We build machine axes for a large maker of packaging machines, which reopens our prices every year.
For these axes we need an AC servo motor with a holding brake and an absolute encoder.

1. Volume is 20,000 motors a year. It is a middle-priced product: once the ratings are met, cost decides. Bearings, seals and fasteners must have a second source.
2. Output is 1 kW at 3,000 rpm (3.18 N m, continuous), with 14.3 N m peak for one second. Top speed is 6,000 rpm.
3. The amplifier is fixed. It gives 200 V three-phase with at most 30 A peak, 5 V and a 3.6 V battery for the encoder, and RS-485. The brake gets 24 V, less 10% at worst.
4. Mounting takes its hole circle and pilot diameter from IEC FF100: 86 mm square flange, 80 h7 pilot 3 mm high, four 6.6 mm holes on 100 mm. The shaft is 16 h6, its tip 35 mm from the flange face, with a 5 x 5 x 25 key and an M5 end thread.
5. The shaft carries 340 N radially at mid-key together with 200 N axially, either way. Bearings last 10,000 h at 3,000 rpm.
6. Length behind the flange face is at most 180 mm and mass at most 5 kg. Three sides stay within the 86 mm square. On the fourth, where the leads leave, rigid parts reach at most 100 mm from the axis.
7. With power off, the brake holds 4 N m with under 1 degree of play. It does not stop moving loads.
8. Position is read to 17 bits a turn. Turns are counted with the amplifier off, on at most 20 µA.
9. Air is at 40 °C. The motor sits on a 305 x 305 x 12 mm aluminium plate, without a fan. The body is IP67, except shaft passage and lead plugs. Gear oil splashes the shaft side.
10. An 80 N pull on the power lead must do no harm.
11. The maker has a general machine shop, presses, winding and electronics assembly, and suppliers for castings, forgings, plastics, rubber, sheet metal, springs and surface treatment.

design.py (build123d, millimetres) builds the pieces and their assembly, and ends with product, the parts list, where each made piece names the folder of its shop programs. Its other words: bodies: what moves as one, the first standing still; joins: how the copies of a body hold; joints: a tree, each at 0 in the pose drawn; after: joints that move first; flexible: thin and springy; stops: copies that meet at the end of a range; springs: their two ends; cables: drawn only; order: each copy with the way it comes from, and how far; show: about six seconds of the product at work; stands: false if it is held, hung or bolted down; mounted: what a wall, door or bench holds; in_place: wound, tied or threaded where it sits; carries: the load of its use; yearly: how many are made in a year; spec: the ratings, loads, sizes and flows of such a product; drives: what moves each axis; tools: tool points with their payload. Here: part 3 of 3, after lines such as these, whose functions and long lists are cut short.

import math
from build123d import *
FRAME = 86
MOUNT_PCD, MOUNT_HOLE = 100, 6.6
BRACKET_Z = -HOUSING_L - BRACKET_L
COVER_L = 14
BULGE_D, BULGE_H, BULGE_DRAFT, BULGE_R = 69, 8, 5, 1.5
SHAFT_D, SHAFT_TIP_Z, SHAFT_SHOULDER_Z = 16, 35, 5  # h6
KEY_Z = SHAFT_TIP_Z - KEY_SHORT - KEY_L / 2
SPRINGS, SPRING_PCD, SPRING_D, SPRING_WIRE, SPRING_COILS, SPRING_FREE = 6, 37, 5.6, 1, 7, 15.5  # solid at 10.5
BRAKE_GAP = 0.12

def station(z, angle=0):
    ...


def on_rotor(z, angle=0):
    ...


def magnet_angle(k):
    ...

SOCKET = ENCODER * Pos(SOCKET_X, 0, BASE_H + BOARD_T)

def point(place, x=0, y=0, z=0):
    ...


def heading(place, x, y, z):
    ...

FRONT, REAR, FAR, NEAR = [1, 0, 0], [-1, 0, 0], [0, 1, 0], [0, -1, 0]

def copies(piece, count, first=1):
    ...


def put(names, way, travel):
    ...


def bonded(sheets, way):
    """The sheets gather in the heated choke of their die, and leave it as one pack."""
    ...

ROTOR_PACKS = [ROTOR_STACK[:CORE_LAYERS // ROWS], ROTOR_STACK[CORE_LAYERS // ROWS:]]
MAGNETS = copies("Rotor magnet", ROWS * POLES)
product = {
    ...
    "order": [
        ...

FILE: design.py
        {"group": "magnet rotor", "steps": [
            {"put": ["Shaft-1"]}, put("Balance ring-1", REAR, 130), put("Core key-1", heading(on_rotor(0), 1, 0, 0), 25),
            *[step for k, pack in enumerate(ROTOR_PACKS) for step in ({"group": f"pack {k + 1}", "steps": bonded(pack, REAR)}, put(f"@pack {k + 1}", REAR, 130))],
            put("Balance ring-2", REAR, 130),
            *[put(name, heading(on_rotor(0, magnet_angle(k)), 1, 0, 0), 10) for k, name in enumerate(MAGNETS)],
            {"put": ["Rotor wrap-1"], "in_place": "wound"},
            put("Hub key-1", heading(on_rotor(0), 1, 0, 0), 25), put("Brake hub-1", REAR, 50), put("Hub circlip-1", REAR, 40)]},
        put("@magnet rotor", REAR, 150),  # on a guide, with a sleeve through the seal's seat behind the inner ring
        put("Shaft circlip-1", FRONT, 45), put("Oil seal-1", FRONT, 45), put("Dowel-1", REAR, 50),
        {"group": "rear bracket", "steps": [
            {"put": ["Bracket-1"]}, put(["Dowel-2", *copies("Head dowel", 2)], REAR, 20), put("Wave washer-1", FRONT, 45),
            put(["Rear bearing inner-1", "Rear bearing outer-1"], FRONT, 45), put("Slinger-1", FRONT, 45),
            {"group": "brake", "steps": [
                {"put": ["Brake yoke-1"]},
                {"group": "wound bobbin", "steps": [{"put": ["Brake bobbin-1"]}, {"put": ["Brake coil-1"], "in_place": "wound"}, put("Coil socket-1", FAR, 10)]},
                put("@wound bobbin", FRONT, 25), put(copies("Brake spring", SPRINGS), FRONT, 15), put("Armature-1", FRONT, 10),
                put(copies("Spacer", 3), FRONT, 10), put("Friction disc-1", FRONT, 10), put("Fixed plate-1", FRONT, 10), put(copies("Plate screw", 3), FRONT, 20)]},
            put("@brake", FRONT, 45), put(copies("Brake screw", 3), REAR, 20),  # gap, torque and release are tested here
            put("Coil plug-1", FAR, 20), put("O-ring-1", FRONT, 10), put("O-ring-2", REAR, 10)]},
        put("@rear bracket", REAR, 55),  # the brake is open on 24 V and the shaft is turned until its hub enters; a sleeve presses the inner ring, with the shaft's tip on the anvil
        put(copies("Bracket screw", 4), REAR, 50),
        {"group": "lamp base", "steps": [{"put": ["Encoder base-1"]}, put("Encoder lamp-1", FRONT, 15)]},
        put("@lamp base", REAR, 15),
        {"group": "disc hub", "steps": [{"put": ["Disc hub-1"]}, put("Disc shim-1", FRONT, 10)]},
        put("@disc hub", REAR, 20), put("Disc screw-1", REAR, 20),
        put("Code disc-1", REAR, 15),  # on wet UV glue; a camera watches the track as the shaft turns, and it is cured within 2 um (0.4 arc minute)
        put("Turn magnet-1", REAR, 15),
        # Detector and mask are set under a microscope from the board's dowel holes; the last angle error is then stored against a reference encoder
        {"group": "read head", "steps": [{"put": ["Encoder board-1"]}, put("Detector-1", FRONT, 5), put("Mask-1", FRONT, 5),
                                        put(["Board socket-1", *copies("Turn sensor", 2)], REAR, 5)]},
        put("@read head", REAR, 10), put(copies("Encoder screw", 3), REAR, 25),
        put("Board plug-1", heading(SOCKET, 1, 0, 0), 25),  # passed through the window of the cover, which waits beside it
        put("Cover-1", REAR, 25), put(copies("Cover screw", 4), REAR, 35),
        *[step for k in (1, 2) for step in (
            {"group": f"cap {k}", "steps": [{"put": [f"Outlet cap-{k}"]}, put(f"Lead gland-{k}", FAR, 10)]},
            put(f"Cap gasket-{k}", FAR, 10), put(f"@cap {k}", FAR, 15), put(copies("Cap screw", 2, 2 * k - 1), FAR, 20))],
        put("Phase plug-1", FAR, 20),
        {"group": "earth screw", "steps": [{"put": ["Earth screw-1"]}, put("Earth washer-1", NEAR, 10)]},
        put("Earth lug-1", FAR, 10), put("@earth screw", FAR, 15),
        {"group": "power outlet", "steps": [{"put": ["Outlet box-1"]}, put("Power gland-1", FAR, 10)]},
        put("Gasket-1", FAR, 10), put("@power outlet", FAR, 15), put(copies("Box screw", 2), FAR, 20),
        put("Output key-1", heading(on_rotor(0), 1, 0, 0), 10),
        put(["Power plug-1", "Brake plug-1", "Encoder plug-1"], [0, 0, 1], 20),  # they come on their harnesses
    ],
    "show": [
        {"move": {"brake": BRAKE_GAP}, "seconds": 0.4},
        {"move": {"shaft": -90}, "seconds": 0.8},
        {"move": {"shaft": -180}, "seconds": 0.8},
        {"move": {"shaft": 720}, "seconds": 2.4},
        {"move": {"shaft": 360}, "seconds": 1.2},
        {"move": {"brake": 0}, "seconds": 0.4},
    ],
    "carries": [{"on": ["Shaft-1"], "newtons": 340}],
    "stands": False,
    "mounted": ["Housing-1"],
    "spec": {
        "size": [SHAFT_TIP_Z - BRACKET_Z + COVER_L + BULGE_H, None, FRAME],
        "grams": 4400,
        "mates": [["Housing-1", f"PCD {MOUNT_PCD}"], ["Shaft-1", "M5"]],
        "loads": [{"on": "Shaft-1", "newtons": 340, "way": [0, 0, -1], "at": point(station(KEY_Z))},
                  {"on": "Shaft-1", "newtons": 200, "way": REAR, "at": point(station(SHAFT_TIP_Z))},
                  {"joint": "shaft", "newton_metres": 14.3}],
        "volts": 200,  # three-phase, from the amplifier
        "watts": 1000,  # at the shaft; about 105 more leave as heat, through resin, housing and flange
        "ip": 67,  # the body, without the shaft's passage and the plugs
    },
}
